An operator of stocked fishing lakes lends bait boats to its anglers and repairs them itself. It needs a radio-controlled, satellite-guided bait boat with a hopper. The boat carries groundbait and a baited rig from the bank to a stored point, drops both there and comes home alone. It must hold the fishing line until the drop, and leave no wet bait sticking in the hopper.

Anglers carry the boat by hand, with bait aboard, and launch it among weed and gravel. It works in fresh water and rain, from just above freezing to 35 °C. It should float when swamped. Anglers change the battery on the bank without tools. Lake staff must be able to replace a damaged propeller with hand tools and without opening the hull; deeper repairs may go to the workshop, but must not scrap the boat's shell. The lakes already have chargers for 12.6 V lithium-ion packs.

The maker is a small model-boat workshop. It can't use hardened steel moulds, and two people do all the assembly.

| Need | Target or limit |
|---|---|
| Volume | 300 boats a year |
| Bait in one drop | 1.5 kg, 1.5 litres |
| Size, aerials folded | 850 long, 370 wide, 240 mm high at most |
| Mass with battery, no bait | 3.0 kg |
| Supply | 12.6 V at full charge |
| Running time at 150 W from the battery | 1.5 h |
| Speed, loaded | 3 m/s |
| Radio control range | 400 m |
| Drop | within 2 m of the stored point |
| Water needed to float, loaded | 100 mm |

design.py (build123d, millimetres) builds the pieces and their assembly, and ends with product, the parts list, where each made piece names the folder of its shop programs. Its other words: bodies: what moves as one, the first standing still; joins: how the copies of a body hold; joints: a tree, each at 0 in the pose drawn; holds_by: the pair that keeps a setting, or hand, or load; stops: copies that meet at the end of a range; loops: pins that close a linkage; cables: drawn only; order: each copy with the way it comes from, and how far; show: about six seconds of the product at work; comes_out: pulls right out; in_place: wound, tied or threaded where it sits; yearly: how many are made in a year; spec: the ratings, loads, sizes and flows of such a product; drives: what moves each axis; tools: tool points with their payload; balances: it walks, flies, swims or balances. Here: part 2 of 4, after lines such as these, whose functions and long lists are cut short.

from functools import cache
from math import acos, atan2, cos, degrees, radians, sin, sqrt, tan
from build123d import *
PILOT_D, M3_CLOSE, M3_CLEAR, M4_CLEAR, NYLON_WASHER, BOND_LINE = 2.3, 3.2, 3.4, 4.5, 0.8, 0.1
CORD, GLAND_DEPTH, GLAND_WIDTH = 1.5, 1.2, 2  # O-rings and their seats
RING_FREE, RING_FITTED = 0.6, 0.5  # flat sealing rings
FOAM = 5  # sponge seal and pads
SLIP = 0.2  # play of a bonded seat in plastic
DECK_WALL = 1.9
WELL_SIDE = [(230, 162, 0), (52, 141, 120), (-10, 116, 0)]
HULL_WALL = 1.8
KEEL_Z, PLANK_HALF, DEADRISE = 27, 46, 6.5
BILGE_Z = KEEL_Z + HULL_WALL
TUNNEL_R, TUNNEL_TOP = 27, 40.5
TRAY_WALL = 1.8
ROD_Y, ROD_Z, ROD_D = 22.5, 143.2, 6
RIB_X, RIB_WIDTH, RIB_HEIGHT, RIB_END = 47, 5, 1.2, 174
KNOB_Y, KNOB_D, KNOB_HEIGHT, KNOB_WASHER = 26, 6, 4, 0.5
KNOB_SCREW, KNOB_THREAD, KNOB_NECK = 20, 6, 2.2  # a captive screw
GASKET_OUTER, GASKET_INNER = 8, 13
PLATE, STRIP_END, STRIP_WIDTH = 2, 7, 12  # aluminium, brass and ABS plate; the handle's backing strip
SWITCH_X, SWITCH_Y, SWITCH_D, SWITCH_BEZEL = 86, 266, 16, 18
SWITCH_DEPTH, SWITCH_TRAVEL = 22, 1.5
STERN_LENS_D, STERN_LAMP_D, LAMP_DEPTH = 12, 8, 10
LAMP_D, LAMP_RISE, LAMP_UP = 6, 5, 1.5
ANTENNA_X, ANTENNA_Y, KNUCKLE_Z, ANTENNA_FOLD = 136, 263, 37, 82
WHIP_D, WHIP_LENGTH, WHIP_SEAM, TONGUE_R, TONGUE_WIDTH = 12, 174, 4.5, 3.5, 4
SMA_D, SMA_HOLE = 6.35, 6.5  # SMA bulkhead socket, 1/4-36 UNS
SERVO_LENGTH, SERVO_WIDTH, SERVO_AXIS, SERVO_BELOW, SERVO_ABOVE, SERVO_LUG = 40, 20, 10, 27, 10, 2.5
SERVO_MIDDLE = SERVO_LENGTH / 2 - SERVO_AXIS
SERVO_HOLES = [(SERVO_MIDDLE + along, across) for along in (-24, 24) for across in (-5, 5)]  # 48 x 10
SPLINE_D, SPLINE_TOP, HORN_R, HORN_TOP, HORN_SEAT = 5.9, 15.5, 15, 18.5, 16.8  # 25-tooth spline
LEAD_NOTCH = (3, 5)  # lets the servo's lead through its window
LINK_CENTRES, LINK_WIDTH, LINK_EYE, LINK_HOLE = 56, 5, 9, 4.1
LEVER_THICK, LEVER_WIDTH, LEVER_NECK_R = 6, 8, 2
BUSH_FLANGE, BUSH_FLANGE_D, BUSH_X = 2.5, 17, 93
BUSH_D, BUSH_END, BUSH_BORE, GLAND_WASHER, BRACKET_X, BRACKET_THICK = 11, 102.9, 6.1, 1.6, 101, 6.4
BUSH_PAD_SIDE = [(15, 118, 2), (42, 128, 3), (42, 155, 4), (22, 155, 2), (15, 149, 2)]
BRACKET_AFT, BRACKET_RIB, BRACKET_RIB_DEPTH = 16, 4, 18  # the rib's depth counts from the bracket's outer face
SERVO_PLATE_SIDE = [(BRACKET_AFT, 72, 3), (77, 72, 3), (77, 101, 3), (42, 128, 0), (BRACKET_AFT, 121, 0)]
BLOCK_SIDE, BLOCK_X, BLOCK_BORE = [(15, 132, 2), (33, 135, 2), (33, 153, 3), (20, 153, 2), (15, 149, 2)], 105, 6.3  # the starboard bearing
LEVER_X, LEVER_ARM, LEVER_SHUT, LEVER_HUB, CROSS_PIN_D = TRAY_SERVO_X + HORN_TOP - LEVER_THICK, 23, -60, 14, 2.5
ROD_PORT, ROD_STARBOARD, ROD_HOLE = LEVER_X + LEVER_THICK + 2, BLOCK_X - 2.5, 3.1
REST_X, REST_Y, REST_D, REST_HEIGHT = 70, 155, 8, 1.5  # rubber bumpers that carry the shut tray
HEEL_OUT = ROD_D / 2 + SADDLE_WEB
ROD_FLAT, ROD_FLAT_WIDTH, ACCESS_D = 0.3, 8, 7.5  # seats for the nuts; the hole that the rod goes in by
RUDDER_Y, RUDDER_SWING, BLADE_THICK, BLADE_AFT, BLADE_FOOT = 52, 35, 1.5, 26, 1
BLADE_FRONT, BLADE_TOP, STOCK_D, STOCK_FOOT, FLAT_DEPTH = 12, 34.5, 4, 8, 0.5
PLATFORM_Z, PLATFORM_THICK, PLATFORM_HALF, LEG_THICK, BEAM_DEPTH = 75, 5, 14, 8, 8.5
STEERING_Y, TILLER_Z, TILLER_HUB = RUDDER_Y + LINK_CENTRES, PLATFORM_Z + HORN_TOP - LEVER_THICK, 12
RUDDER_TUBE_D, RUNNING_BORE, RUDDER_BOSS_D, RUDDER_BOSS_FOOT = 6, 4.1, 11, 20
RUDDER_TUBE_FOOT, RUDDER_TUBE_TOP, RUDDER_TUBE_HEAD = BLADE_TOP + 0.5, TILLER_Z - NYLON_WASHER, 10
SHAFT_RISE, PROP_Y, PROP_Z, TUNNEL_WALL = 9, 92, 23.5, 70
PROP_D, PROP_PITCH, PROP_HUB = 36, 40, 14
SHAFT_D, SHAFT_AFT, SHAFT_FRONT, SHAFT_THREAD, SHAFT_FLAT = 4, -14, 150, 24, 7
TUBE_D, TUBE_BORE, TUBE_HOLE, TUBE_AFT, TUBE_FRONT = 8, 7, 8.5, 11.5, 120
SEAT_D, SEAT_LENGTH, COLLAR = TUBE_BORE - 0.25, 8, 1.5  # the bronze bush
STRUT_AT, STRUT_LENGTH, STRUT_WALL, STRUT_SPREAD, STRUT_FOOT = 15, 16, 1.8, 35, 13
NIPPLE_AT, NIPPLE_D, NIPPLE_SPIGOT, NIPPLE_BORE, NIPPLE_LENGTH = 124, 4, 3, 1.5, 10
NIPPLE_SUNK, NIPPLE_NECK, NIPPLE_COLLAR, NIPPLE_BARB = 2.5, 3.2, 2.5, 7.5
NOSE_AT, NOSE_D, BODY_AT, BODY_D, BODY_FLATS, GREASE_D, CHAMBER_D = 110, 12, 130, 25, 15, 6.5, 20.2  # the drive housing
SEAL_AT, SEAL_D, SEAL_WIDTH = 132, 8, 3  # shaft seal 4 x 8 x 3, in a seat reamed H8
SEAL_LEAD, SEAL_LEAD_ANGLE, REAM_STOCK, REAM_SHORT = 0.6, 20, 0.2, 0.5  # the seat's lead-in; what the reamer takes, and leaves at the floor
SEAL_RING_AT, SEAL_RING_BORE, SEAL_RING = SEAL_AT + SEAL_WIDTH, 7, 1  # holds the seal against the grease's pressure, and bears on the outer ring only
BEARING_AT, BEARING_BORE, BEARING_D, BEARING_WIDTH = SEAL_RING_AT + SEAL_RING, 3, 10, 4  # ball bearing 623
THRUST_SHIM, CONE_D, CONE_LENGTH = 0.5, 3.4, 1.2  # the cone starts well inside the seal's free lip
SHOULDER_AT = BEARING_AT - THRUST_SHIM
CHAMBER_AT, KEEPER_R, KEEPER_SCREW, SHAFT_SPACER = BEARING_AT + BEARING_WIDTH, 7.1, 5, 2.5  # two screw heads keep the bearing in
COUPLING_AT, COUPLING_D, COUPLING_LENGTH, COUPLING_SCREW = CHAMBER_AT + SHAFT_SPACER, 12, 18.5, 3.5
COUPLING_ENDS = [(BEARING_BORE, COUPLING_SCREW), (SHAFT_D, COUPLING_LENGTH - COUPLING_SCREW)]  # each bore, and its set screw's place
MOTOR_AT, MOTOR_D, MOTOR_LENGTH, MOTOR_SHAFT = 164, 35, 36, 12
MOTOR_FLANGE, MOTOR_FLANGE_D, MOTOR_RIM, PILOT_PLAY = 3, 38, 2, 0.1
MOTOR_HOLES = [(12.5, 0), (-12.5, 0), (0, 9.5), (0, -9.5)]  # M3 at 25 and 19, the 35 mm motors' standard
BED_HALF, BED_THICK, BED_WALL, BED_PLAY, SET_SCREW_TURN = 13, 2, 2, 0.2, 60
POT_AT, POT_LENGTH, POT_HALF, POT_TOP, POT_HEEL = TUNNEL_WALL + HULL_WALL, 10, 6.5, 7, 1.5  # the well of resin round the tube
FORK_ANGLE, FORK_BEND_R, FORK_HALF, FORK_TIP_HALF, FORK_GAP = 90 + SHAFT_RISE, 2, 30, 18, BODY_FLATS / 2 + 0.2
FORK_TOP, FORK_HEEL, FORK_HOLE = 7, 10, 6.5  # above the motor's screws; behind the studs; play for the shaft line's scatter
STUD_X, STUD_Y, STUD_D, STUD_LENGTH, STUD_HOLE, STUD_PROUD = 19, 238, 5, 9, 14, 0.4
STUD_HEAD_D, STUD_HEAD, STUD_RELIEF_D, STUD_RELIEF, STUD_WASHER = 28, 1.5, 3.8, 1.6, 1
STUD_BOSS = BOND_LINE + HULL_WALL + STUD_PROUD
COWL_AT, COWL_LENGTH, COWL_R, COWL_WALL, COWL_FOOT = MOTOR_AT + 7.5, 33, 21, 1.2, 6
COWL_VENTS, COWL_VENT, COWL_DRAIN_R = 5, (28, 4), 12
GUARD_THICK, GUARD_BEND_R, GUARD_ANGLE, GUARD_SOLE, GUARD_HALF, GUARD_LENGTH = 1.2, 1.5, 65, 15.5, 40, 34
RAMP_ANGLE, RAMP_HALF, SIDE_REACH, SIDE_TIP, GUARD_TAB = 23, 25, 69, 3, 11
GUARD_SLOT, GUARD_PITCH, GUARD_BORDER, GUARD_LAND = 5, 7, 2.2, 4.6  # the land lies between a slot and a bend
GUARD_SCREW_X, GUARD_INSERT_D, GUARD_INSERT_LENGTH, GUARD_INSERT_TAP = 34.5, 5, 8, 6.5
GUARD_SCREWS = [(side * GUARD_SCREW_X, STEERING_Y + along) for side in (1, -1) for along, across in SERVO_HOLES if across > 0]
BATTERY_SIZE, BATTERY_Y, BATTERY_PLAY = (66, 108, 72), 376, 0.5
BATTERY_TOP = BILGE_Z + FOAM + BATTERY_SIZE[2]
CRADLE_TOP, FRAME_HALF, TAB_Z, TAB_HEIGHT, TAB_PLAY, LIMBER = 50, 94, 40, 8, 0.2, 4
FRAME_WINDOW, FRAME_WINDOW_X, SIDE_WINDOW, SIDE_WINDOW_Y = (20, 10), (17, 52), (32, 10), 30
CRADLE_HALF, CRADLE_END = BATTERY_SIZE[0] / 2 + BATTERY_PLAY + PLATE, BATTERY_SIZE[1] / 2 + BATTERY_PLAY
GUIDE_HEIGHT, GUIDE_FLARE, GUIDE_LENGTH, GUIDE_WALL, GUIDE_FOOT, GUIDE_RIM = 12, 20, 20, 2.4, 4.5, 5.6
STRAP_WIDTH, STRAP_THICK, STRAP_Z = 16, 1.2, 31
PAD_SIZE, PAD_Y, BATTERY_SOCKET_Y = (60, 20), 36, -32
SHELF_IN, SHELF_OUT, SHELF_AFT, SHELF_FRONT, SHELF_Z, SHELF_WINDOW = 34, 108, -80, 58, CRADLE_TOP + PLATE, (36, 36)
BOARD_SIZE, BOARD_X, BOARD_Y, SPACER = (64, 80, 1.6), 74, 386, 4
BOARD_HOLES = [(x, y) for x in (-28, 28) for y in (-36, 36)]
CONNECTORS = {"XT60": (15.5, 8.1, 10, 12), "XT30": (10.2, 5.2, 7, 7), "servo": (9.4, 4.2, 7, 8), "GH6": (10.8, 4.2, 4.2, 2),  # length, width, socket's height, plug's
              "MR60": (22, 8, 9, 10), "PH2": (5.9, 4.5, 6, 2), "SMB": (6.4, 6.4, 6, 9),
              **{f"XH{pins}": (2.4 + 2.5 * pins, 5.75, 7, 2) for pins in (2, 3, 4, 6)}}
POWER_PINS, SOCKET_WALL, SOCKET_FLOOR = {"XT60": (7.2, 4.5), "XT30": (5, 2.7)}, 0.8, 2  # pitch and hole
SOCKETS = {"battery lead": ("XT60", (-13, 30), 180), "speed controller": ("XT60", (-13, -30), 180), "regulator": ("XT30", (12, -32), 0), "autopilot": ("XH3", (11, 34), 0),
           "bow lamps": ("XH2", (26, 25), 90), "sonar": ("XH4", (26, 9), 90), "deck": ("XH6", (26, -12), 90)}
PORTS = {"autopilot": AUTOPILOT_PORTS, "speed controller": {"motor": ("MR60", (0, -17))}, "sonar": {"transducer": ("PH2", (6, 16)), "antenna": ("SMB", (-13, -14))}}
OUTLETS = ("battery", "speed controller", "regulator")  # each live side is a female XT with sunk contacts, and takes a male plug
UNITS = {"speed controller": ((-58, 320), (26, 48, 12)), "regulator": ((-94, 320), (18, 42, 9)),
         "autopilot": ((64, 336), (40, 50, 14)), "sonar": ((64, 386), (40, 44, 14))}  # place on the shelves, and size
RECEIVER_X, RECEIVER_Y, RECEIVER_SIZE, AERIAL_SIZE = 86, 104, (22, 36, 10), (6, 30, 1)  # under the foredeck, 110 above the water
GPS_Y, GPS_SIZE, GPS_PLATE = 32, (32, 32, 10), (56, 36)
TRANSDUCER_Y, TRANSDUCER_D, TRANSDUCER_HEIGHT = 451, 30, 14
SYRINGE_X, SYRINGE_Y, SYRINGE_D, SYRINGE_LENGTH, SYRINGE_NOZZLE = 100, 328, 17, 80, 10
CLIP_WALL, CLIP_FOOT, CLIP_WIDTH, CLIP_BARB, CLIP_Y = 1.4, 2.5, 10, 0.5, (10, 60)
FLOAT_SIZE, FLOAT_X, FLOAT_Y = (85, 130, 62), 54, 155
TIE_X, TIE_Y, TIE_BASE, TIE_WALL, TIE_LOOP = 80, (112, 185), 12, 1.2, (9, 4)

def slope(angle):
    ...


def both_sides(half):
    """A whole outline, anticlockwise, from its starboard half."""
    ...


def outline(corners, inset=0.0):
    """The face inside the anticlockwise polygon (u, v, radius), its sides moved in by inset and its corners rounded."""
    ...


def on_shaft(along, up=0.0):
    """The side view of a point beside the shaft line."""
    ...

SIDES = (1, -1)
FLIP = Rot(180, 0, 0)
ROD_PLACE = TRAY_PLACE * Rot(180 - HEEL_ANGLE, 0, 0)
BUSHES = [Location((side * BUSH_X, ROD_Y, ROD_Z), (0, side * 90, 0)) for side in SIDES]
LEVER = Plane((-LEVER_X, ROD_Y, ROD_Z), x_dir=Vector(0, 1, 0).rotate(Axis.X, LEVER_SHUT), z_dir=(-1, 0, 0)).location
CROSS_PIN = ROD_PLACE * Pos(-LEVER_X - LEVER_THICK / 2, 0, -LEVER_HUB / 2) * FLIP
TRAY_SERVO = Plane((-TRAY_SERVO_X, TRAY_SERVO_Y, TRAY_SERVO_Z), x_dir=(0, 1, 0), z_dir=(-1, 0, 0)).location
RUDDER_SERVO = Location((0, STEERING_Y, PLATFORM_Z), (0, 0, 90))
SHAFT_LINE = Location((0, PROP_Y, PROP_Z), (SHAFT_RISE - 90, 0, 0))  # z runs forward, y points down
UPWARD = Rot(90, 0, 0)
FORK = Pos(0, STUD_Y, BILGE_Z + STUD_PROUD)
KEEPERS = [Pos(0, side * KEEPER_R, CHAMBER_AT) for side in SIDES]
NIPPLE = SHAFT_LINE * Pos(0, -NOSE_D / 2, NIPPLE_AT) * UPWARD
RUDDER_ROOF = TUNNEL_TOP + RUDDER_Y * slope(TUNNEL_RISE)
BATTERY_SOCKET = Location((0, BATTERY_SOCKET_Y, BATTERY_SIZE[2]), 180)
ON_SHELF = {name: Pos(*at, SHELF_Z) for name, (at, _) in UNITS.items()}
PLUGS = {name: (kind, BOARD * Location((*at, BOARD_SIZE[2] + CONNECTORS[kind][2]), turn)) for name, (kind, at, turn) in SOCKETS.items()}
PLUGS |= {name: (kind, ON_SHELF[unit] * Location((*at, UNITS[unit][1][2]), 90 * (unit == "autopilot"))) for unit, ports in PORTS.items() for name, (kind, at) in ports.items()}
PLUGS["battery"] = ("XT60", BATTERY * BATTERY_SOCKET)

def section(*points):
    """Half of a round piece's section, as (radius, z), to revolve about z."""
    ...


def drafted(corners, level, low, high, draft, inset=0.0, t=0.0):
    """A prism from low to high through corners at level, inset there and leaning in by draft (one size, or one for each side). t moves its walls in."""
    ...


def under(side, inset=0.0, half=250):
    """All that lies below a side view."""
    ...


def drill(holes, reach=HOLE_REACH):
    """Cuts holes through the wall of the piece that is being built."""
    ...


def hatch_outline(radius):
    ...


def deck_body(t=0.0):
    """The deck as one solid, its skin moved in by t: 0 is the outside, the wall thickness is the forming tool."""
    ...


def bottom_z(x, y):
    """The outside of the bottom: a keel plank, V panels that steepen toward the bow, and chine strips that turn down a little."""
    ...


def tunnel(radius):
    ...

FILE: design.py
def well_pad(side, corners, x):
    """A block that lies against the well's wall and under its floor, out to x."""
    return Solid.extrude(Plane.YZ.offset(side * x) * outline(corners), (side * (BUSH_X - 3 - x), 0, 0)) & deck_body(DECK_WALL)


def servo_seat(place):
    """Cuts the window, the notch for the lead and the pilot holes for a servo."""
    with Locations(place * Pos(SERVO_MIDDLE, 0, 0)):
        Box(SERVO_LENGTH + 0.6, SERVO_WIDTH + 0.6, 2 * SERVO_ABOVE, mode=Mode.SUBTRACT)
        Box(SERVO_LENGTH / 2 + LEAD_NOTCH[0], LEAD_NOTCH[1], 2 * SERVO_ABOVE, align=(Align.MIN, Align.CENTER, Align.CENTER), mode=Mode.SUBTRACT)
    drill([(place * Pos(x, y, 0), PILOT_D) for x, y in SERVO_HOLES], SERVO_ABOVE)


def make_bearing_block():
    """The rod's starboard end runs in its blind bore, which needs no seal."""
    with BuildPart() as part:
        add(well_pad(1, BLOCK_SIDE, BLOCK_X))
        drill([(BUSHES[0], BLOCK_BORE)], ROD_STARBOARD + 0.5 - BUSH_X)
    return part.part


def make_servo_bracket():
    """The link pushes beside the plate. A rib down the after edge, bonded under the well's floor, carries that bending past the servo's window."""
    heel = SERVO_PLATE_SIDE[0]
    front = BRACKET_AFT + BRACKET_RIB
    with BuildPart() as part:
        with BuildSketch(Plane.YZ.offset(-BRACKET_X)):
            add(outline([heel, (front, heel[1], 0), (front, ROD_Z, 0), (BRACKET_AFT, ROD_Z, 0)]))
        extrude(amount=BRACKET_RIB_DEPTH)
        add(under(WELL_SIDE, DECK_WALL), mode=Mode.INTERSECT)
        with BuildSketch(Plane.YZ.offset(-BRACKET_X)):
            add(outline(SERVO_PLATE_SIDE))
        extrude(amount=BRACKET_THICK)
        add(well_pad(-1, BUSH_PAD_SIDE, BRACKET_X))
        drill([(BUSHES[1], BUSH_D + SLIP)], BUSH_END - BUSH_X)
        servo_seat(TRAY_SERVO)
    return part.part


def lever_outline(hub, arm):
    with BuildSketch() as sketch:
        Circle(hub / 2)
        SlotCenterPoint((arm / 2, 0), (arm, 0), LEVER_WIDTH)
        fillet([v for v in sketch.vertices() if 0 < v.X < hub / 2], LEVER_NECK_R)
    return sketch.face()


def make_tray_lever():
    with BuildPart() as part:
        extrude(lever_outline(LEVER_HUB, LEVER_ARM), LEVER_THICK, dir=(0, 0, 1))
        Hole(BUSH_BORE / 2)
        with Locations((LEVER_ARM, 0, 0)):
            Hole(1.5)  # M3
        drill([(LEVER.inverse() * CROSS_PIN, CROSS_PIN_D)], 2 * LEVER_HUB)
    return part.part


def link_outline():
    with BuildSketch() as sketch:
        with Locations((0, 0), (LINK_CENTRES, 0)):
            Circle(LINK_EYE / 2)
        Rectangle(LINK_CENTRES, LINK_WIDTH, align=(Align.MIN, Align.CENTER))
        fillet([v for v in sketch.vertices() if 0 < v.X < LINK_CENTRES and v.Y], 4)
    return sketch.face()


def make_link():
    with BuildPart() as part:
        extrude(link_outline(), PLATE, dir=(0, 0, 1))
        with Locations((0, 0, 0), (LINK_CENTRES, 0, 0)):
            Hole(LINK_HOLE / 2)
    return part.part


# Steering

def blade_outline():
    """The stock is TIG welded into the slot, on both sides."""
    slot = STOCK_D / 2 + 0.02
    return outline([(-BLADE_AFT, BLADE_FOOT, 1), (BLADE_FRONT, BLADE_FOOT, 8), (BLADE_FRONT, BLADE_TOP, 2), (slot, BLADE_TOP, 0),
                    (slot, STOCK_FOOT, 0), (-slot, STOCK_FOOT, 0), (-slot, BLADE_TOP, 0), (-BLADE_AFT, BLADE_TOP, 2)])


def make_rudder_blade():
    with BuildPart() as part:
        extrude(blade_outline(), BLADE_THICK)
    return part.part


def set_screw_flat(d, end, length):
    """Cuts a flat on -y at an end of the rod that is being built."""
    with Locations((0, -d / 2, end)):
        Box(d, 2 * FLAT_DEPTH, 2 * length, mode=Mode.SUBTRACT)


def make_rudder_stock():
    top = TILLER_Z + LEVER_THICK
    with BuildPart() as part:
        with BuildSketch(Plane.XY.offset(STOCK_FOOT)):
            Circle(STOCK_D / 2)
        extrude(amount=top - STOCK_FOOT)
        chamfer(part.edges().filter_by(GeomType.CIRCLE), 0.4)
        set_screw_flat(STOCK_D, top, LEVER_THICK - 1)
    return part.part


def make_rudder_tube():
    """Packed with grease; its head, with the O-ring, stands above the waterline."""
    r, head, bore, gland = RUDDER_TUBE_D / 2, RUDDER_TUBE_HEAD / 2, RUNNING_BORE / 2, STOCK_D / 2 + GLAND_DEPTH
    foot, top = RUDDER_TUBE_FOOT, RUDDER_TUBE_TOP
    with BuildPart() as part:
        revolve(section((bore, foot), (r - 0.3, foot), (r, foot + 0.3), (r, PLATFORM_Z), (head, PLATFORM_Z), (head, top - 0.5), (head - 0.5, top),
                        (gland, top), (gland, top - GLAND_WIDTH), (bore, top - GLAND_WIDTH)))
    return part.part


def make_tiller():
    with BuildPart() as part:
        extrude(lever_outline(TILLER_HUB, HORN_R), LEVER_THICK, dir=(0, 0, 1))
        Hole(RUNNING_BORE / 2)
        with Locations((HORN_R, 0, 0)):
            Hole(1.5)  # M3
        drill([(Location((-TILLER_HUB / 2, 0, LEVER_THICK / 2), (0, -90, 0)), 3)], TILLER_HUB / 2)  # M3
    return part.part


def make_steering_mount():
    """A bridge over the tunnel. It carries the servo, its boss seals the rudder tube to the tunnel's roof, and the guard's inserts locate its feet."""
    inside, outside, knee = GUARD_SCREW_X - 4.5, GUARD_SCREW_X + 4.5, BILGE_Z + 9
    boss, front, window = RUDDER_BOSS_D / 2, GUARD_SCREWS[1][1] + LEG_THICK / 2, GUARD_SCREWS[0][1] - LEG_THICK / 2
    with BuildPart() as part:
        with BuildSketch(Plane.XY.offset(PLATFORM_Z)):
            add(outline(both_sides([(boss + 1, RUDDER_Y - boss - 1, boss), (boss + 1, window - 12, 10), (PLATFORM_HALF, window, 0), (PLATFORM_HALF, front, 0)])))
        extrude(amount=-PLATFORM_THICK)
        with BuildSketch(*[Plane.XZ.offset(-y) for x, y in GUARD_SCREWS if x > 0]):
            add(outline(both_sides([(10, PLATFORM_Z - BEAM_DEPTH, 0), (inside, knee + 2, 0), (inside, BILGE_Z, 0), (outside, BILGE_Z, 0), (outside, knee, 0), (PLATFORM_HALF, PLATFORM_Z, 0)])))
        extrude(amount=LEG_THICK / 2, both=True)
        with Locations((0, RUDDER_Y, RUDDER_ROOF)):
            Cylinder(boss, PLATFORM_Z - RUDDER_ROOF, align=(Align.CENTER, Align.CENTER, Align.MIN))
            Cylinder(RUDDER_BOSS_FOOT / 2, 9)
            with Locations((0, 0, 4.5)):
                Cone(RUDDER_BOSS_FOOT / 2, boss, 8, align=(Align.CENTER, Align.CENTER, Align.MIN))
            Hole((RUDDER_TUBE_D + SLIP) / 2)
        add(tunnel(TUNNEL_R + HULL_WALL + BOND_LINE), mode=Mode.SUBTRACT)
        servo_seat(RUDDER_SERVO)
        drill([(Pos(x, y, KEEL_Z), GUARD_INSERT_D + SLIP) for x, y in GUARD_SCREWS], GUARD_INSERT_LENGTH + SLIP)
    return part.part


# Shaft line

def make_propeller_shaft():
    """M4 at its after end, as model propellers take. A cone leads it through the seal's lip, and its shoulder puts the thrust on the ball bearing by a shim."""
    r, journal = SHAFT_D / 2, BEARING_BORE / 2
    with BuildPart() as part:
        revolve(section((0, SHAFT_AFT), (r - 0.4, SHAFT_AFT), (r, SHAFT_AFT + 0.4), (r, SHOULDER_AT - CONE_LENGTH), (CONE_D / 2, SHOULDER_AT), (journal, SHOULDER_AT),
                        (journal, SHAFT_FRONT - 0.3), (journal - 0.3, SHAFT_FRONT), (0, SHAFT_FRONT)))
        set_screw_flat(BEARING_BORE, SHAFT_FRONT, SHAFT_FLAT)
    return part.part


def make_stern_tube():
    r = TUBE_D / 2
    with BuildPart() as part:
        revolve(section((TUBE_BORE / 2, TUBE_AFT), (r - 0.2, TUBE_AFT), (r, TUBE_AFT + 0.2), (r, TUBE_FRONT - 0.2), (r - 0.2, TUBE_FRONT), (TUBE_BORE / 2, TUBE_FRONT)))
    return part.part


def make_shaft_bush():
    """Set in epoxy in the tube's after end, lined up on the shaft. It takes no thrust."""
    r, bore = SEAT_D / 2, RUNNING_BORE / 2
    with BuildPart() as part:
        revolve(section((bore, -COLLAR), (TUBE_D / 2, -COLLAR), (TUBE_D / 2, 0), (r, 0), (r, SEAT_LENGTH - 0.3), (r - 0.3, SEAT_LENGTH), (bore, SEAT_LENGTH)))
    return part.part


def make_shaft_strut():
    """A V under the tunnel's roof. It steadies the stern tube's end, which alone would ring at the propeller's speed."""
    with BuildPart() as part:
        with BuildSketch(Plane.XY.offset(STRUT_AT)):
            Rectangle(2 * STRUT_FOOT, TUNNEL_R, align=(Align.CENTER, Align.MAX))
        extrude(amount=STRUT_LENGTH)
        add(SHAFT_LINE.inverse() * tunnel(TUNNEL_R - STRUT_WALL), mode=Mode.SUBTRACT)
        with BuildSketch(Plane.XY.offset(STRUT_AT)):
            Circle(TUBE_D / 2 + STRUT_WALL)
            for side in SIDES:
                Rectangle(STRUT_WALL, TUNNEL_R, rotation=side * STRUT_SPREAD, align=(Align.CENTER, Align.MAX))
            Circle((TUBE_D + SLIP) / 2, mode=Mode.SUBTRACT)
        extrude(amount=STRUT_LENGTH)
        add(SHAFT_LINE.inverse() * tunnel(TUNNEL_R), mode=Mode.INTERSECT)
    return part.part


def make_grease_nipple():
    """Bonded into the drive housing, behind the seal; its barb takes a hose of 3 mm bore."""
    r, spigot, bore, neck = NIPPLE_D / 2, NIPPLE_SPIGOT / 2, NIPPLE_BORE / 2, NIPPLE_NECK / 2
    with BuildPart() as part:
        revolve(section((bore, -NIPPLE_SUNK), (spigot, -NIPPLE_SUNK), (spigot, 0), (r, 0), (r, NIPPLE_COLLAR), (neck, NIPPLE_COLLAR), (neck, NIPPLE_BARB), (r, NIPPLE_BARB),
                        (r, NIPPLE_LENGTH - 2), (spigot, NIPPLE_LENGTH), (bore, NIPPLE_LENGTH)))
    return part.part


def housing_bore():
    """The drive housing's inside as (radius, z), from the motor's rim to the tube's socket."""
    pilot, chamber, seat, seal, socket, front = (MOTOR_D + PILOT_PLAY) / 2, CHAMBER_D / 2, BEARING_D / 2, SEAL_D / 2, (TUBE_D + BOND_LINE) / 2, MOTOR_AT + MOTOR_RIM
    return [(pilot + 0.4, front), (pilot, front - 0.4), (pilot, MOTOR_AT), (chamber, MOTOR_AT), (chamber, CHAMBER_AT), (seat + 0.3, CHAMBER_AT), (seat, CHAMBER_AT - 0.3), (seat, SEAL_RING_AT),
            (seal + SEAL_LEAD * slope(SEAL_LEAD_ANGLE), SEAL_RING_AT), (seal, SEAL_RING_AT - SEAL_LEAD), (seal, SEAL_AT + REAM_SHORT), (seal - REAM_STOCK / 2, SEAL_AT + REAM_SHORT), (seal - REAM_STOCK / 2, SEAL_AT),
            (GREASE_D / 2, SEAL_AT), (GREASE_D / 2, TUBE_FRONT), (socket, TUBE_FRONT), (socket, NOSE_AT + 0.4), (socket + 0.4, NOSE_AT)]


def housing_skin():
    """Its outside, from the nose to the motor's rim."""
    nose, body, flange, back = NOSE_D / 2, BODY_D / 2, MOTOR_FLANGE_D / 2, MOTOR_AT - MOTOR_FLANGE
    return [(nose - 0.4, NOSE_AT), (nose, NOSE_AT + 0.4), (nose, BODY_AT), (body - 0.4, BODY_AT), (body, BODY_AT + 0.4), (body, back), (flange - 0.4, back), (flange, back + 0.4), (flange, MOTOR_AT + MOTOR_RIM)]


def make_drive_housing():
    """Holds tube, seal, bearing and motor on one axis. Two flats open windows to the coupling."""
    with BuildPart() as part:
        revolve(section(*housing_skin(), *housing_bore()))
        with Locations(*[(side * (BODY_FLATS + BODY_D) / 2, 0, MOTOR_AT - MOTOR_FLANGE) for side in SIDES]):
            Box(BODY_D, BODY_D, MOTOR_AT - BODY_AT, align=(Align.CENTER, Align.CENTER, Align.MAX), mode=Mode.SUBTRACT)
        with Locations(*KEEPERS):
            CounterBoreHole(1.25, 1.5, KEEPER_SCREW + 0.8, KEEPER_SCREW + 1.6)  # M3
        drill([(Pos(x, y, MOTOR_AT), M3_CLOSE) for x, y in MOTOR_HOLES[:2]], MOTOR_FLANGE + 1)
        drill([(SHAFT_LINE.inverse() * NIPPLE, NIPPLE_SPIGOT + 0.1)], NOSE_D / 2)
    return part.part


def bed_side(aft, front, up, heel=0.0):
    """The side view of a block that stands on the bilge, between two places along the shaft and up to a height above it."""
    def foot(along):
        y, z = on_shaft(along)
        return y + (z - BILGE_Z) * slope(SHAFT_RISE), BILGE_Z

    return Plane.YZ * outline([(*foot(aft), heel), (*foot(front), 0), (*on_shaft(front, up), 0), (*on_shaft(aft, up), 0)])


def make_motor_bed():
    """Its well butts against the tunnel's end wall. The housing's nose lies in its open saddle, and the housing stops on its forward face."""
    pot_front = POT_AT + POT_LENGTH
    aft, front = on_shaft(pot_front)[0], on_shaft(BODY_AT)[0]
    with BuildPart() as part:
        with BuildSketch(Plane((0, (aft + front) / 2, BILGE_Z))):
            RectangleRounded(2 * BED_HALF, front - aft, 3)
        extrude(amount=BED_THICK)
        extrude(bed_side(POT_AT + BOND_LINE, pot_front + BED_WALL, POT_TOP, POT_HEEL), POT_HALF + BED_WALL, both=True)
        extrude(bed_side(NOSE_AT + 4, BODY_AT, 0), NOSE_D / 2 + BED_PLAY + BED_WALL, both=True)
        extrude(bed_side(pot_front, NOSE_AT + 5, -TUBE_D / 2 - 0.5), BED_WALL, both=True)
        extrude(bed_side(TUNNEL_WALL, pot_front, POT_TOP + 1), POT_HALF, both=True, mode=Mode.SUBTRACT)
        with Locations(SHAFT_LINE * Pos(0, 0, BODY_AT)):
            Cylinder(NOSE_D / 2 + BED_PLAY, 2 * (BODY_AT - NOSE_AT), mode=Mode.SUBTRACT)
        drill([(SHAFT_LINE * Pos(0, 0, pot_front), TUBE_HOLE)])
    return part.part


def fork_flats():
    """The motor bracket's foot, its two cheeks, and where the bend between them starts. The cheeks are drawn from the bend's end."""
    y, z = on_shaft(MOTOR_AT - MOTOR_FLANGE)
    height, setback = z - FORK.position.Z, (FORK_BEND_R + PLATE) * slope(FORK_ANGLE / 2)
    bend, screw = y + height * slope(SHAFT_RISE) - setback - STUD_Y, height / cos(radians(SHAFT_RISE)) - setback
    with BuildSketch() as foot:
        add(outline(both_sides([(FORK_HALF, -FORK_HEEL, 8), (FORK_HALF, bend, 0), (FORK_GAP, bend, 0), (FORK_GAP, 0, 5)])))
        with Locations(*[(side * STUD_X, 0) for side in SIDES]):
            Circle(FORK_HOLE / 2, mode=Mode.SUBTRACT)
    with BuildSketch() as cheeks:
        add(outline([(FORK_GAP, 0, 0), (FORK_HALF, 0, 0), (FORK_TIP_HALF, screw + FORK_TOP, 3), (FORK_GAP, screw + FORK_TOP, 1.5)]))
        with Locations((MOTOR_HOLES[0][0], screw)):
            Circle(M3_CLEAR / 2, mode=Mode.SUBTRACT)
        mirror(about=Plane.YZ)
    return foot.face(), cheeks.faces(), bend


def make_motor_bracket():
    """Pure aluminium, for its conduction. The motor's screws clamp its cheeks to the housing's flange, and the nuts its foot to the studs, both on heat paste."""
    foot, cheeks, bend = fork_flats()
    pivot = Axis((0, bend, PLATE + FORK_BEND_R), (1, 0, 0))
    with BuildPart() as part:
        extrude(foot, PLATE, dir=(0, 0, 1))
        with BuildSketch(Plane.XZ.offset(-bend)):
            with Locations(*[(side * (FORK_HALF + FORK_GAP) / 2, PLATE / 2) for side in SIDES]):
                Rectangle(FORK_HALF - FORK_GAP, PLATE)
        revolve(axis=pivot, revolution_arc=FORK_ANGLE)
        for cheek in cheeks:
            extrude((Pos(0, bend, 0) * cheek).rotate(pivot, FORK_ANGLE), PLATE, dir=Vector(0, 0, 1).rotate(Axis.X, FORK_ANGLE))
    return part.part


def make_cooling_stud():
    """Its head is bedded in sealant under the keel plank. The nut draws the bracket onto its boss, so that no plastic lies in the clamp. M5, with a relief."""
    r, relief, boss, head, under = STUD_D / 2, STUD_RELIEF_D / 2, (STUD_HOLE - SLIP) / 2, STUD_HEAD_D / 2, -STUD_BOSS - STUD_HEAD
    with BuildPart() as part:
        revolve(section((0, under), (head - 1, under), (head, under + 1), (head, -STUD_BOSS), (boss, -STUD_BOSS), (boss, -0.3), (boss - 0.3, 0), (relief, 0), (relief, STUD_RELIEF),
                        (r, STUD_RELIEF), (r, STUD_LENGTH - 0.5), (r - 0.5, STUD_LENGTH), (0, STUD_LENGTH)))
    return part.part


def make_motor_hood():
    """An arch on two feet, stuck to the bilge on foam tape, with a slotted forward wall."""
    front, bilge = COWL_AT + COWL_LENGTH, SHAFT_LINE.inverse() * Pos(0, 0, BILGE_Z)

    def arch(r):
        return Face(Wire([Edge.make_three_point_arc((r, 0), (0, -r), (-r, 0)), *Polyline((-r, 0), (-r, MOTOR_D), (r, MOTOR_D), (r, 0)).edges()]))

    outside, inside = arch(COWL_R + COWL_WALL), arch(COWL_R)
    with BuildPart() as part:
        with BuildSketch(Plane.XY.offset(COWL_AT)):
            Rectangle(2 * (COWL_R + COWL_FOOT), MOTOR_D, align=(Align.CENTER, Align.MIN))
        extrude(amount=COWL_LENGTH)
        split(bisect_by=Plane(bilge).offset(COWL_WALL), keep=Keep.BOTTOM)
        extrude(Pos(0, 0, COWL_AT) * outside, COWL_LENGTH, dir=(0, 0, 1))
        extrude(Pos(0, 0, COWL_AT) * inside, COWL_LENGTH - COWL_WALL, dir=(0, 0, 1), mode=Mode.SUBTRACT)
        split(bisect_by=Plane(bilge))
        with BuildSketch(Plane.XY.offset(front)):
            with Locations((0, COWL_VENT[1])), GridLocations(0, 2 * COWL_VENT[1] - 1, 1, COWL_VENTS):
                SlotOverall(*COWL_VENT)
            with Locations((0, MOTOR_D)):
                Circle(COWL_DRAIN_R)
        extrude(amount=-COWL_WALL, mode=Mode.SUBTRACT)
    return part.part


def make_potting():
    """Poured into the bed's well once the shaft line lies true. It seals the tube to the hull, and spreads its load over the skin."""
    with BuildPart() as part:
        extrude(bed_side(POT_AT, POT_AT + POT_LENGTH, POT_TOP - 0.5, POT_HEEL), POT_HALF, both=True)
        drill([(SHAFT_LINE, TUBE_D + 0.04)], NOSE_AT)
    return part.part

def guard_panel(corners, rows, first=GUARD_LAND, last=100):
    """A flat of the guard, slotted along x between first and last as far as its border allows."""
    room = outline(corners, GUARD_BORDER)
    with BuildSketch() as sketch:
        add(outline(corners))
        for y in (row * GUARD_PITCH for row in rows):
            spans = [(room & Edge.make_line((first, y + side * GUARD_SLOT / 2), (last, y + side * GUARD_SLOT / 2))).bounding_box() for side in SIDES]
            start, end = max(span.min.X for span in spans), min(span.max.X for span in spans)
            with Locations(((start + end) / 2, y)):
                SlotOverall(end - start, GUARD_SLOT, mode=Mode.SUBTRACT)
    return sketch.face()


def bend_pivot(angle):
    return GUARD_THICK + GUARD_BEND_R if angle > 0 else -GUARD_BEND_R


def folded(place, angle):
    """The place beyond a bend that starts at place: x runs across the bend, and a positive angle folds up."""
    return place * Pos(0, 0, bend_pivot(angle)) * Rot(0, -angle, 0) * Pos(0, 0, -bend_pivot(angle))


def guard_sheet(beyond):
    """The guard's flats as (place, face) and its bends as (place, angle, width); beyond gives the place after a bend."""
    outer, inner = ((GUARD_BEND_R + t) * slope(GUARD_ANGLE / 2) for t in (GUARD_THICK, 0))
    height, sole, end = KEEL_Z - GUARD_THICK, GUARD_SOLE - outer, GUARD_LENGTH / 2
    slant, tab_root, neck = height / sin(radians(GUARD_ANGLE)) - outer - inner, GUARD_SOLE + height / slope(GUARD_ANGLE) + inner, sole - 0.5
    reach = (height - GUARD_BEND_R * (1 - cos(radians(RAMP_ANGLE)))) / sin(radians(RAMP_ANGLE))
    flats, bends = [], []

    def flap(place, angle, width, face):
        bends.append((place, angle, width))
        flats.append((beyond(place, angle), face))
        return flats[-1][0]

    def about_x(half):
        return [(u, -v, r) for u, v, r in half] + half[::-1]

    flats.append((Rot(0, 0, 90), guard_panel(about_x([(-end, sole, 0), (end, sole, 0)]), (-1, 0, 1), GUARD_LAND - end, end - GUARD_LAND)))
    flap(Location((0, end, 0), 90), RAMP_ANGLE, 2 * neck, guard_panel(about_x([(0, neck, 0), (reach, RAMP_HALF, 2)]), range(-2, 3)))
    wall = guard_panel([(0, -end, 0), (slant, -end, 2), (slant, SIDE_REACH, 1), (slant - SIDE_TIP, SIDE_REACH, 1), (0, end, 0)], [k - 0.6 for k in range(-1, 7)], last=slant - GUARD_LAND)
    tab = outline(about_x([(0, GUARD_TAB / 2, 0), (GUARD_HALF - tab_root, GUARD_TAB / 2, 3)])) - Pos(GUARD_SCREW_X - tab_root, 0) * Circle(M3_CLEAR / 2)
    for side in SIDES:
        place = flap(Location((side * sole, 0, 0), 90 - side * 90), GUARD_ANGLE, GUARD_LENGTH, wall if side > 0 else wall.mirror(Plane.XZ))
        for _, y in GUARD_SCREWS[:2]:
            flap(place * Pos(slant, side * (y - PROP_Y), 0), -GUARD_ANGLE, GUARD_TAB, tab)
    return flats, bends


def make_guard():
    """A cage: a ramp sheds weed and line under the sole. Its after end is open, so that the whole jet reaches the rudder."""
    flats, bends = guard_sheet(folded)
    with BuildPart() as part:
        for place, face in flats:
            extrude(place * face, GUARD_THICK, dir=place.z_axis.direction)
        for place, angle, width in bends:
            with BuildSketch(Plane(place * Pos(0, 0, GUARD_THICK / 2) * Plane.YZ.location)):
                Rectangle(width, GUARD_THICK)
            revolve(axis=Axis((place * Pos(0, 0, bend_pivot(angle))).position, place.y_axis.direction * -angle), revolution_arc=abs(angle))
    return part.part


# Battery bay

def frame_outline(end):
    """A cross frame of the battery's cradle, cut to the hull's bottom. It carries the shelves, its slots take the sides' tabs, and bilge water runs through its limber hole."""
    y = BATTERY_Y + end * (CRADLE_END + PLATE / 2) + PLATE / 2
    panel = Vector(10, bottom_z(FRAME_HALF, y) - bottom_z(FRAME_HALF - 10, y)).normalized()
    tip = bottom_z(FRAME_HALF, y) + HULL_WALL / panel.X
    knee = FRAME_HALF - (tip - BILGE_Z) * panel.X / panel.Y
    with BuildSketch() as sketch:
        add(outline(both_sides([(LIMBER, BILGE_Z + LIMBER, 2), (LIMBER, BILGE_Z, 0), (knee, BILGE_Z, 60), (FRAME_HALF, tip, 1), (FRAME_HALF, CRADLE_TOP, 1)])))
        with Locations(*[(side * (CRADLE_HALF - PLATE / 2), TAB_Z) for side in SIDES]):
            Rectangle(PLATE + TAB_PLAY, TAB_HEIGHT + TAB_PLAY, mode=Mode.SUBTRACT)
        with Locations(*[(side * x, TAB_Z) for side in SIDES for x in FRAME_WINDOW_X]):
            SlotOverall(*FRAME_WINDOW, mode=Mode.SUBTRACT)
    return sketch.face()


def make_after_frame():
    with BuildPart() as part:
        extrude(frame_outline(-1), PLATE)
    return part.part


def make_forward_frame():
    with BuildPart() as part:
        extrude(frame_outline(1), PLATE)
    return part.part


def cradle_side_outline():
    """The battery strap passes through the notch in its foot."""
    notch, low, high = STRAP_WIDTH / 2 + 1, TAB_Z - TAB_HEIGHT / 2, TAB_Z + TAB_HEIGHT / 2
    with BuildSketch() as sketch:
        add(outline(both_sides([(notch, STRAP_Z, 1), (notch, BILGE_Z, 0), (CRADLE_END, BILGE_Z, 0), (CRADLE_END, low, 0), (CRADLE_END + PLATE, low, 0.5),
                                (CRADLE_END + PLATE, high, 0.5), (CRADLE_END, high, 0), (CRADLE_END, CRADLE_TOP, 0)])))
        with Locations(*[(side * SIDE_WINDOW_Y, TAB_Z) for side in SIDES]):
            SlotOverall(*SIDE_WINDOW, mode=Mode.SUBTRACT)
    return sketch.face()


def make_cradle_side():
    with BuildPart() as part:
        extrude(cradle_side_outline(), PLATE)
    return part.part


def make_battery_guide():
    """Stands at a corner of the cradle. The four make a funnel, which leads the pack in from 4 to any side."""
    reach = -2 * GUIDE_LENGTH
    plan = [(0, 0, 6), (reach, 0, 0), (reach, reach, 0), (0, reach, 0)]
    with BuildPart() as part:
        add(drafted(plan, 0, 0, GUIDE_HEIGHT, -GUIDE_FLARE, t=-GUIDE_WALL))
        extrude(outline(plan, -GUIDE_FOOT), GUIDE_HEIGHT / 2)
        add(drafted(plan, 0, -1, GUIDE_HEIGHT + 1, -GUIDE_FLARE), mode=Mode.SUBTRACT)
        with Locations((-GUIDE_LENGTH, -GUIDE_LENGTH, 0)):
            Box(GUIDE_LENGTH + GUIDE_RIM, GUIDE_LENGTH + GUIDE_RIM, GUIDE_HEIGHT, align=Align.MIN, mode=Mode.INTERSECT)
    return part.part


def shelf_outline():
    notch, reach = STRAP_WIDTH / 2 + 2, CRADLE_HALF + 3
    with BuildSketch() as sketch:
        add(outline([(SHELF_IN, SHELF_AFT, 3), (SHELF_OUT, SHELF_AFT, 6), (SHELF_OUT, SHELF_FRONT, 6), (SHELF_IN, SHELF_FRONT, 3), (SHELF_IN, notch, 0), (reach, notch, 2), (reach, -notch, 2), (SHELF_IN, -notch, 0)]))
        with Locations((BOARD_X, BOARD_Y - BATTERY_Y)):
            RectangleRounded(*SHELF_WINDOW, 6, mode=Mode.SUBTRACT)
            with Locations(*BOARD_HOLES):
                Circle(M3_CLEAR / 2, mode=Mode.SUBTRACT)
    return sketch.face()


def make_shelf():
    with BuildPart() as part:
        extrude(shelf_outline(), PLATE)
    return part.part


def rounded_outline(size):
    with BuildSketch() as sketch:
        RectangleRounded(*size[:2], 3)
    return sketch.face()


def make_battery_pad():
    with BuildPart() as part:
        extrude(rounded_outline(PAD_SIZE), FOAM)
    return part.part


def make_gps_plate():
    with BuildPart() as part:
        extrude(rounded_outline(GPS_PLATE), PLATE)
    return part.part


def make_power_board():
    """The bare board, without its fuses, MOSFETs and small parts"""
    with BuildPart() as part:
        extrude(rounded_outline(BOARD_SIZE), BOARD_SIZE[2])
        with Locations(*BOARD_HOLES):
            Hole(1.6)
        drill([(Pos(x + side * POWER_PINS[kind][0] / 2, y, 0), POWER_PINS[kind][1]) for kind, (x, y), _ in SOCKETS.values() if kind in POWER_PINS for side in SIDES])
    return part.part


# Bought parts

def round_part(*points):
    with BuildPart() as part:
        revolve(section(*points))
    return part.part


def make_washer(bore, outside, thick):
    return round_part((bore / 2, 0), (outside / 2, 0), (outside / 2, thick), (bore / 2, thick))


def make_pin(d, length):
    return round_part((0, 0), (0.4 * d, 0), (d / 2, d / 10), (d / 2, length - d / 10), (0.4 * d, length), (0, length))


def make_o_ring(bore):
    with BuildPart() as part:
        Torus((bore + CORD) / 2, CORD / 2)
    return part.part


def socket(z, across, depth):
    """Sinks a hexagon socket into the piece that is being built."""
    extrude(Plane.XY.offset(z) * Face(Wire.make_polygon([Vector(across / sqrt(3), 0).rotate(Axis.Z, 60 * k) for k in range(6)])), depth, dir=(0, 0, -1), mode=Mode.SUBTRACT)


def make_button_screw(d, length):
    head, height, key = {3: (5.7, 1.65, 2), 4: (7.6, 2.2, 2.5)}[d]
    with BuildPart() as part:
        revolve(section((0, -length), (0.38 * d, -length), (d / 2, 0.12 * d - length), (d / 2, 0), (head / 2, 0), (head / 2, 0.15 * height), (0.44 * head, 0.45 * height), (0.25 * head, height), (0, height)))
        socket(height, key, 0.6 * height)
    return part.part


def make_tapping_screw():
    return round_part((0, -9.5), (0.3, -9.5), (1.45, -7.2), (1.45, 0), (2.75, 0), (2.75, 1.4), (1.8, 2.4), (0, 2.4))


def make_set_screw(length):
    with BuildPart() as part:
        revolve(section((0, -length), (1.15, -length), (1.5, 0.35 - length), (1.5, 0), (0, 0)))
        socket(0, 1.5, 1.5)
    return part.part


def make_nut(d, across, height, collar=0.0):
    with BuildPart() as part:
        with BuildSketch():
            RegularPolygon(across / 2, 6, major_radius=False)
        extrude(amount=height)
        revolve(section((0, 0), (across / 2, 0), (0.6 * across, 0.06 * across), (0.6 * across, height - 0.06 * across), (across / 2, height), (0, height)), mode=Mode.INTERSECT)
        if collar:
            revolve(section((0, height), (0.47 * across, height), (0.4 * across, height + collar), (0, height + collar)))
        Hole(d / 2)
    return part.part


def make_link_screw():
    """Shoulder screw: M3 x 4 under a 4 x 3 shoulder."""
    with BuildPart() as part:
        revolve(section((0, -4), (1.2, -4), (1.5, -3.7), (1.5, 0), (2, 0), (2, 3), (3.5, 3), (3.5, 5.2), (3.2, 5.5), (0, 5.5)))
        socket(5.5, 2, 1.8)
    return part.part


def make_thumb_screw():
    """Necked above its thread, so that it stays in the hatch. Its knurl is left off"""
    neck, thread_top = KNOB_NECK / 2, KNOB_THREAD - KNOB_SCREW
    with BuildPart() as part:
        revolve(section((0, -KNOB_SCREW), (1.1, -KNOB_SCREW), (1.5, 0.4 - KNOB_SCREW), (1.5, thread_top), (neck, thread_top), (neck, -3), (1.5, -2.5), (1.5, 0),
                        (KNOB_D / 2, 0), (KNOB_D / 2, KNOB_HEIGHT), (0, KNOB_HEIGHT)))
        fillet(part.edges().group_by(Axis.Z)[-1].filter_by(GeomType.CIRCLE), 0.8)
    return part.part


def make_hatch_gasket():
    """A sponge strip laid in a ring, drawn free: it is squeezed by a third. Its hollow D section is drawn square"""
    plan = hatch_outline(GASKET_OUTER + 8)
    with BuildPart() as part:
        extrude(Face(outline(plan, GASKET_OUTER).outer_wire(), [outline(plan, GASKET_INNER).outer_wire()]), FOAM, dir=(0, 0, 1))
    return part.part


def make_shaft_seal():
    """Drawn free, its lip toward the water."""
    r, lip = SEAL_D / 2 + 0.1, SHAFT_D / 2 - 0.15
    return round_part((r - 0.7, 0), (r - 0.3, 0), (r, 0.8), (r, SEAL_WIDTH), (lip + 0.6, SEAL_WIDTH), (lip, 0.5), (lip + 0.5, 0.3), (lip + 1, SEAL_WIDTH - 0.7), (r - 0.7, SEAL_WIDTH - 0.7))


def make_guard_insert():
    r, top = GUARD_INSERT_D / 2, GUARD_INSERT_LENGTH
    return round_part((1.5, 0), (r, 0), (r, top - 0.4), (r - 0.4, top), (0, top), (0, GUARD_INSERT_TAP), (1.5, GUARD_INSERT_TAP))


def make_access_plug():
    """Drawn free: the hole squeezes it."""
    r = ACCESS_D / 2 + 0.2
    return round_part((0, -4), (r - 0.7, -4), (r + 0.4, -DECK_WALL - 0.4), (r, -DECK_WALL), (r, 0), (r + 1.3, 0), (r + 1, 0.8), (0, 1))


def make_servo_case():
    with BuildPart() as part:
        with BuildSketch(Plane((SERVO_MIDDLE, 0, -SERVO_BELOW))):
            RectangleRounded(SERVO_LENGTH, SERVO_WIDTH, 1.5)
        extrude(amount=SERVO_BELOW + SERVO_ABOVE)
        with BuildSketch(Plane((SERVO_MIDDLE, 0, 0))):
            RectangleRounded(SERVO_LENGTH + 14.5, SERVO_WIDTH - 1.5, 1.5)
        extrude(amount=SERVO_LUG)
        with Locations((0, 0, SERVO_ABOVE)):
            Cylinder(6.5, 3)
            Cylinder(SPLINE_D / 2 + 0.03, 2 * SERVO_ABOVE, mode=Mode.SUBTRACT)
            Cylinder(4.53, 6.06, align=(Align.CENTER, Align.CENTER, Align.MAX), mode=Mode.SUBTRACT)
        with Locations(*SERVO_HOLES):
            Hole(M3_CLEAR / 2)
    return part.part


def make_servo_output():
    r = SPLINE_D / 2
    return round_part((0, 0.5), (r, 0.5), (r, 3.97), (4.5, 3.97), (4.5, SERVO_ABOVE - 0.03), (r, SERVO_ABOVE - 0.03), (r, SPLINE_TOP), (1.5, SPLINE_TOP), (1.5, SPLINE_TOP - 6), (0, SPLINE_TOP - 6))


def make_servo_horn(hub, arm):
    with BuildPart() as part:
        with Locations((0, 0, HORN_TOP)):
            Cylinder(hub / 2, 6.5, align=(Align.CENTER, Align.CENTER, Align.MAX))
        with BuildSketch(Plane.XY.offset(HORN_TOP)):
            SlotCenterPoint((arm / 2, 0), (arm, 0), LEVER_WIDTH)
        extrude(amount=-4)
        Cylinder(SPLINE_D / 2, 2 * SPLINE_TOP, mode=Mode.SUBTRACT)
        with Locations((0, 0, HORN_TOP)):
            CounterBoreHole(1.6, 3.1, HORN_TOP - HORN_SEAT)
        with Locations((arm, 0, HORN_TOP)):
            Hole(1.5)
    return part.part


def make_propeller():
    """Three left-handed blades, so that driving ahead tightens the hub on its M4 thread."""
    chords = [(3, 7), (8, 12), (13, 13.5), (16, 10), (PROP_D / 2 - 0.2, 4.5)]
    with BuildPart() as blade:
        for radius, chord in chords:
            with BuildSketch(Plane((radius, 0, 0), x_dir=(0, radians(360) * radius, -PROP_PITCH), z_dir=(1, 0, 0))):
                with BuildLine():
                    for side in SIDES:
                        SagittaArc((-side * chord / 2, 0), (side * chord / 2, 0), 0.9 - radius / 32)
                make_face()
        loft()
    with BuildPart() as part:
        Cylinder(4, PROP_HUB)
        with PolarLocations(0, 3, 90):
            add(blade.part)
        Hole(SHAFT_D / 2)
    return part.part


def make_coupling():
    with BuildPart() as part:
        Cylinder(COUPLING_D / 2, COUPLING_LENGTH, align=(Align.CENTER, Align.CENTER, Align.MIN))
        chamfer(part.edges().filter_by(GeomType.CIRCLE), 0.5)
        for k in range(4):
            with Locations(Location((0, 0, COUPLING_LENGTH / 2 + 1.6 * (k - 1.5)), (0, 0, 180 * k))):
                Box(COUPLING_D, COUPLING_D, 0.4, align=(Align.MIN, Align.CENTER, Align.CENTER), mode=Mode.SUBTRACT)
        with Locations((0, 0, COUPLING_LENGTH)):
            CounterBoreHole(BEARING_BORE / 2 + 0.01, SHAFT_D / 2 + 0.01, COUPLING_LENGTH / 2)
        drill([(Pos(0, -COUPLING_D / 2, z) * UPWARD, 3) for _, z in COUPLING_ENDS], COUPLING_D / 2)
    return part.part


def make_motor_stator():
    r, bore = MOTOR_D / 2, SHAFT_D / 2 + 0.02
    with BuildPart() as part:
        revolve(section((4, 0), (r - 0.5, 0), (r, 0.5), (r, 7), (5, 7), (5, 9), (r - 3, 9), (r - 3, 31), (4, 31), (4, 32.95), (bore, 32.95), (bore, 1.05), (4, 1.05)))
        drill([(Pos(x, y, 0), 3) for x, y in MOTOR_HOLES], 5)
    return part.part


def make_motor_rotor():
    r, shaft, tip = MOTOR_D / 2, SHAFT_D / 2, -MOTOR_SHAFT
    with BuildPart() as part:
        revolve(section((0, tip), (shaft - 0.3, tip), (shaft, tip + 0.3), (shaft, 0.3), (3.5, 0.3), (3.5, 1), (shaft, 1), (shaft, 33), (r - 2.7, 33), (r - 2.7, 7.6), (r, 7.6),
                        (r, MOTOR_LENGTH - 2), (r - 2, MOTOR_LENGTH), (0, MOTOR_LENGTH)))
        set_screw_flat(SHAFT_D, tip, SHAFT_FLAT + 1)
        with Locations((0, 0, MOTOR_LENGTH)), PolarLocations(10, 5):
            Hole(3, 4)
    return part.part


def make_box_unit(size, corner=2.0):
    with BuildPart() as part:
        with BuildSketch():
            RectangleRounded(*size[:2], corner)
        extrude(amount=size[2])
        fillet(part.edges().group_by(Axis.Z)[-1], 1)
    return part.part


def keyed_outline(kind, inset=0.0):
    """A connector's section: two cut corners let it in one way only. They lie at pin 1, which is minus on XT60 and XT30. The coaxial one is round."""
    x, y = (size / 2 for size in CONNECTORS[kind][:2])
    if kind == "SMB":
        return Face(Wire.make_circle(x - inset))
    cut = 0.6 * y
    return outline([(x, y, 0), (cut - x, y, 0), (-x, y - cut, 0), (-x, cut - y, 0), (cut - x, -y, 0), (x, -y, 0)], inset)


def plug_nose(kind, up=-1):
    return Solid.extrude(keyed_outline(kind, SOCKET_WALL), (0, 0, up * (CONNECTORS[kind][2] - SOCKET_FLOOR)))


def make_socket(kind):
    with BuildPart() as part:
        extrude(keyed_outline(kind), -CONNECTORS[kind][2])
        add(plug_nose(kind), mode=Mode.SUBTRACT)
    return part.part


def make_plug(kind):
    with BuildPart() as part:
        extrude(keyed_outline(kind, 0.3), CONNECTORS[kind][3])
        add(plug_nose(kind))
    return part.part


def make_outlet(kind):
    """A female XT on the board: its nose stands up."""
    with BuildPart() as part:
        extrude(keyed_outline(kind), -CONNECTORS[kind][2])
        add(plug_nose(kind, 1))
    return part.part


def make_male_plug(kind):
    """A male XT on a cable: its shroud goes over the nose."""
    with BuildPart() as part:
        extrude(keyed_outline(kind), CONNECTORS[kind][3])
        add(plug_nose(kind, 1), mode=Mode.SUBTRACT)
    return part.part


def make_unit(name):
    """A unit on the shelves, with the sockets in its top."""
    with BuildPart() as part:
        add(make_box_unit(UNITS[name][1]))
        add([ON_SHELF[name].inverse() * PLUGS[port][1] * plug_nose(kind) for port, (kind, _) in PORTS[name].items()], mode=Mode.SUBTRACT)
    return part.part


def make_battery():
    with BuildPart() as part:
        add(make_box_unit(BATTERY_SIZE, 11))
        add(BATTERY_SOCKET * plug_nose("XT60", 1))
    return part.part


def make_speed_controller():
    _, length, height = UNITS["speed controller"][1]
    with BuildPart() as part:
        add(make_unit("speed controller"))
        with Locations((0, 1, height)), GridLocations(3, 0, 7, 1):
            Box(1.6, 0.4 * length, 6, mode=Mode.SUBTRACT)  # cooling fins
    return part.part


def make_strap():
    inside = both_sides([(CRADLE_HALF, STRAP_Z, 0.2), (CRADLE_HALF, SHELF_Z + 4, 10), (BATTERY_SIZE[0] / 2, BATTERY_TOP, 0.5)])
    with BuildPart() as part:
        with BuildSketch(Plane.XZ):
            add(outline(inside, -STRAP_THICK))
            add(outline(inside), mode=Mode.SUBTRACT)
        extrude(amount=STRAP_WIDTH / 2, both=True)
    return part.part


def make_aerial():
    with BuildPart() as part:
        Box(*AERIAL_SIZE, align=(Align.CENTER, Align.CENTER, Align.MIN))
    return part.part


def make_transducer():
    r = TRANSDUCER_D / 2
    return round_part((0, 0), (r, 0), (r, TRANSDUCER_HEIGHT - 2), (r - 2, TRANSDUCER_HEIGHT), (0, TRANSDUCER_HEIGHT))


def make_syringe():
    r, end = SYRINGE_D / 2, SYRINGE_LENGTH
    return round_part((0, -SYRINGE_NOZZLE), (1.8, -SYRINGE_NOZZLE), (2.1, -2), (r, 0), (r, end), (r + 2, end), (r + 2, end + 2), (4, end + 2), (4, end + 36), (r, end + 36), (r, end + 38), (0, end + 38))


def make_lamp(d, lens, height):
    """A sealed lamp for a hole of d, with a domed lens."""
    with BuildPart() as part:
        revolve(section((0, -LAMP_DEPTH), (d / 2 - 0.5, -LAMP_DEPTH), (d / 2, 0.5 - LAMP_DEPTH), (d / 2, 0), (lens / 2, 0), (lens / 2, height), (0, height)))
        fillet(part.edges().group_by(Axis.Z)[-1].filter_by(GeomType.CIRCLE), height - 1)
    return part.part


def make_switch_body():
    r, bezel, floor = SWITCH_D / 2, SWITCH_BEZEL / 2, -4 - SWITCH_TRAVEL
    return round_part((0, -SWITCH_DEPTH), (r - 1, -SWITCH_DEPTH), (r - 1, -12), (r, -12), (r, RING_FITTED), (bezel, RING_FITTED), (bezel, 1.4), (bezel - 0.8, 2), (6.3, 2), (6.3, -2), (6.9, -2), (6.9, floor), (0, floor))


def make_switch_button():
    return round_part((0, -4), (6.85, -4), (6.85, -2), (6.25, -2), (6.25, 1.8), (5.6, 2.4), (5, 2.4), (4.6, 1.9), (4.2, 2.4), (0, 2.6))


def make_antenna_socket():
    with BuildPart() as part:
        revolve(section((0, -12), (2, -12), (2, -DECK_WALL), (SMA_D / 2, -DECK_WALL), (SMA_D / 2, 8), (0, 8)))
        with BuildSketch(Plane.XY.offset(-DECK_WALL)):
            RegularPolygon(4, 6, major_radius=False)
        extrude(amount=-2)
    return part.part


def make_antenna_plug():
    return round_part((4.9, 0.3), (6.2, 0.3), (6.2, 3), (4.2, 3), (4.2, 11), (4.8, 11), (4.8, 13), (0, 13), (0, 8), (SMA_D / 2, 8), (SMA_D / 2, 2.3), (4.9, 2.3))


def make_antenna_base():
    top = KNUCKLE_Z - WHIP_D / 2 - 0.5
    with BuildPart() as part:
        revolve(section((4.22, 3.02), (5.8, 3.02), (5.8, top - 3), (4.5, top - 2), (4.5, top), (0, top), (0, 13.02), (4.82, 13.02), (4.82, 10.98), (4.22, 10.98)))
        with BuildSketch(Plane.YZ):
            with Locations((0, KNUCKLE_Z)):
                Circle(TONGUE_R)
                Rectangle(2 * TONGUE_R, KNUCKLE_Z - top + 1, align=(Align.CENTER, Align.MAX))
        extrude(amount=TONGUE_WIDTH / 2, both=True)
        with Locations((0, 0, KNUCKLE_Z)):
            Cylinder(1.2, WHIP_D - 3, rotation=(0, 90, 0))
    return part.part


def make_antenna_whip():
    r = WHIP_D / 2
    with BuildPart() as part:
        with BuildSketch(Plane.XZ):
            add(outline([(0, -r, 0), (r, -r, r - 0.5), (r, 108, 60), (3.7, 134, 60), (3.2, WHIP_LENGTH, 2.8), (0, WHIP_LENGTH, 0)]))
            with Locations((r, WHIP_SEAM)):
                Circle(0.3, mode=Mode.SUBTRACT)
        revolve(axis=Axis.Z)
        with Locations((0, TONGUE_R + 0.01, TONGUE_R + 0.01)):
            Box(TONGUE_WIDTH + 0.02, WHIP_D, WHIP_D, align=(Align.CENTER, Align.MAX, Align.MAX), mode=Mode.SUBTRACT)
        Cylinder(1.21, WHIP_D - 2.9, rotation=(0, 90, 0), mode=Mode.SUBTRACT)
    return part.part


def make_float_block():
    """Closed-cell foam: two of them keep the swamped boat afloat."""
    with BuildPart() as part:
        Box(*FLOAT_SIZE, align=(Align.CENTER, Align.CENTER, Align.MIN))
    return part.part


def make_tie_mount():
    """A self-adhesive pad, with its cable tie drawn shut along y."""
    with BuildPart() as part:
        Box(TIE_BASE, TIE_BASE, TIE_WALL, align=(Align.CENTER, Align.CENTER, Align.MIN))
        with BuildSketch(Plane.XZ.shift_origin((0, 0, TIE_WALL + TIE_LOOP[1] / 2))):
            RectangleRounded(TIE_LOOP[0] + TIE_WALL * 1.5, TIE_LOOP[1] + TIE_WALL * 1.5, 2)
            RectangleRounded(*TIE_LOOP, 1.1, mode=Mode.SUBTRACT)
        extrude(amount=TIE_WALL, both=True)
    return part.part


def make_bumper():
    return round_part((0, -REST_HEIGHT), (0.42 * REST_D, -REST_HEIGHT), (REST_D / 2, 0), (0, 0))


def make_syringe_clip():
    """The barrel snaps in from -y, between flared lips."""
    r = SYRINGE_D / 2
    mouth = r - CLIP_BARB
    lip = sqrt(r**2 - mouth**2)
    with BuildPart() as part:
        with BuildSketch():
            Circle(r + CLIP_WALL)
            with Locations((0, r + CLIP_FOOT)):
                Rectangle(r + 4, 2 * CLIP_FOOT, align=(Align.CENTER, Align.MAX))
            add(outline(both_sides([(mouth + CLIP_WALL + 1.5, -lip - 3, 0), (mouth + CLIP_WALL, -lip, 0)])))
            Circle(r, mode=Mode.SUBTRACT)
            add(outline(both_sides([(2 * r, -2 * r, 0), (2 * r, -lip - 3, 0), (mouth + 1.5, -lip - 3, 0), (mouth, -lip, 0)])), mode=Mode.SUBTRACT)
        extrude(amount=CLIP_WIDTH)
    return part.part


if __name__ == "__main__":
    tapping_screw, nylon_washer, link = make_tapping_screw(), make_washer(4.3, 9, NYLON_WASHER), make_link()
    m3x6, m3x12, m3_lock_nut = make_button_screw(3, 6), make_button_screw(3, 12), make_nut(3, 5.5, 2.4, 1.6)
    servo_case, servo_output, lamp = make_servo_case(), make_servo_output(), make_lamp(LAMP_D, 8, 4)
    shelf, guide, switch_body, switch_button = make_shelf(), make_battery_guide(), make_switch_body(), make_switch_button()
    plugs = {kind: [place for name, (its, place) in PLUGS.items() if its == kind and name not in OUTLETS] for kind in CONNECTORS}
    outlets = {kind: [PLUGS[name][1] for name in OUTLETS if PLUGS[name][0] == kind] for kind in POWER_PINS}
    tray_screws = [ROD_PLACE * Pos(side * RIB_X, 0, -HEEL_OUT - TRAY_WALL) * FLIP for side in SIDES]
    floats = [Location((side * PLANK_HALF, FLOAT_Y, KEEL_Z), (0, -side * DEADRISE, 0)) * Pos(side * (FLOAT_X - PLANK_HALF + FLOAT_SIZE[0] / 2), 0, HULL_WALL) for side in SIDES]
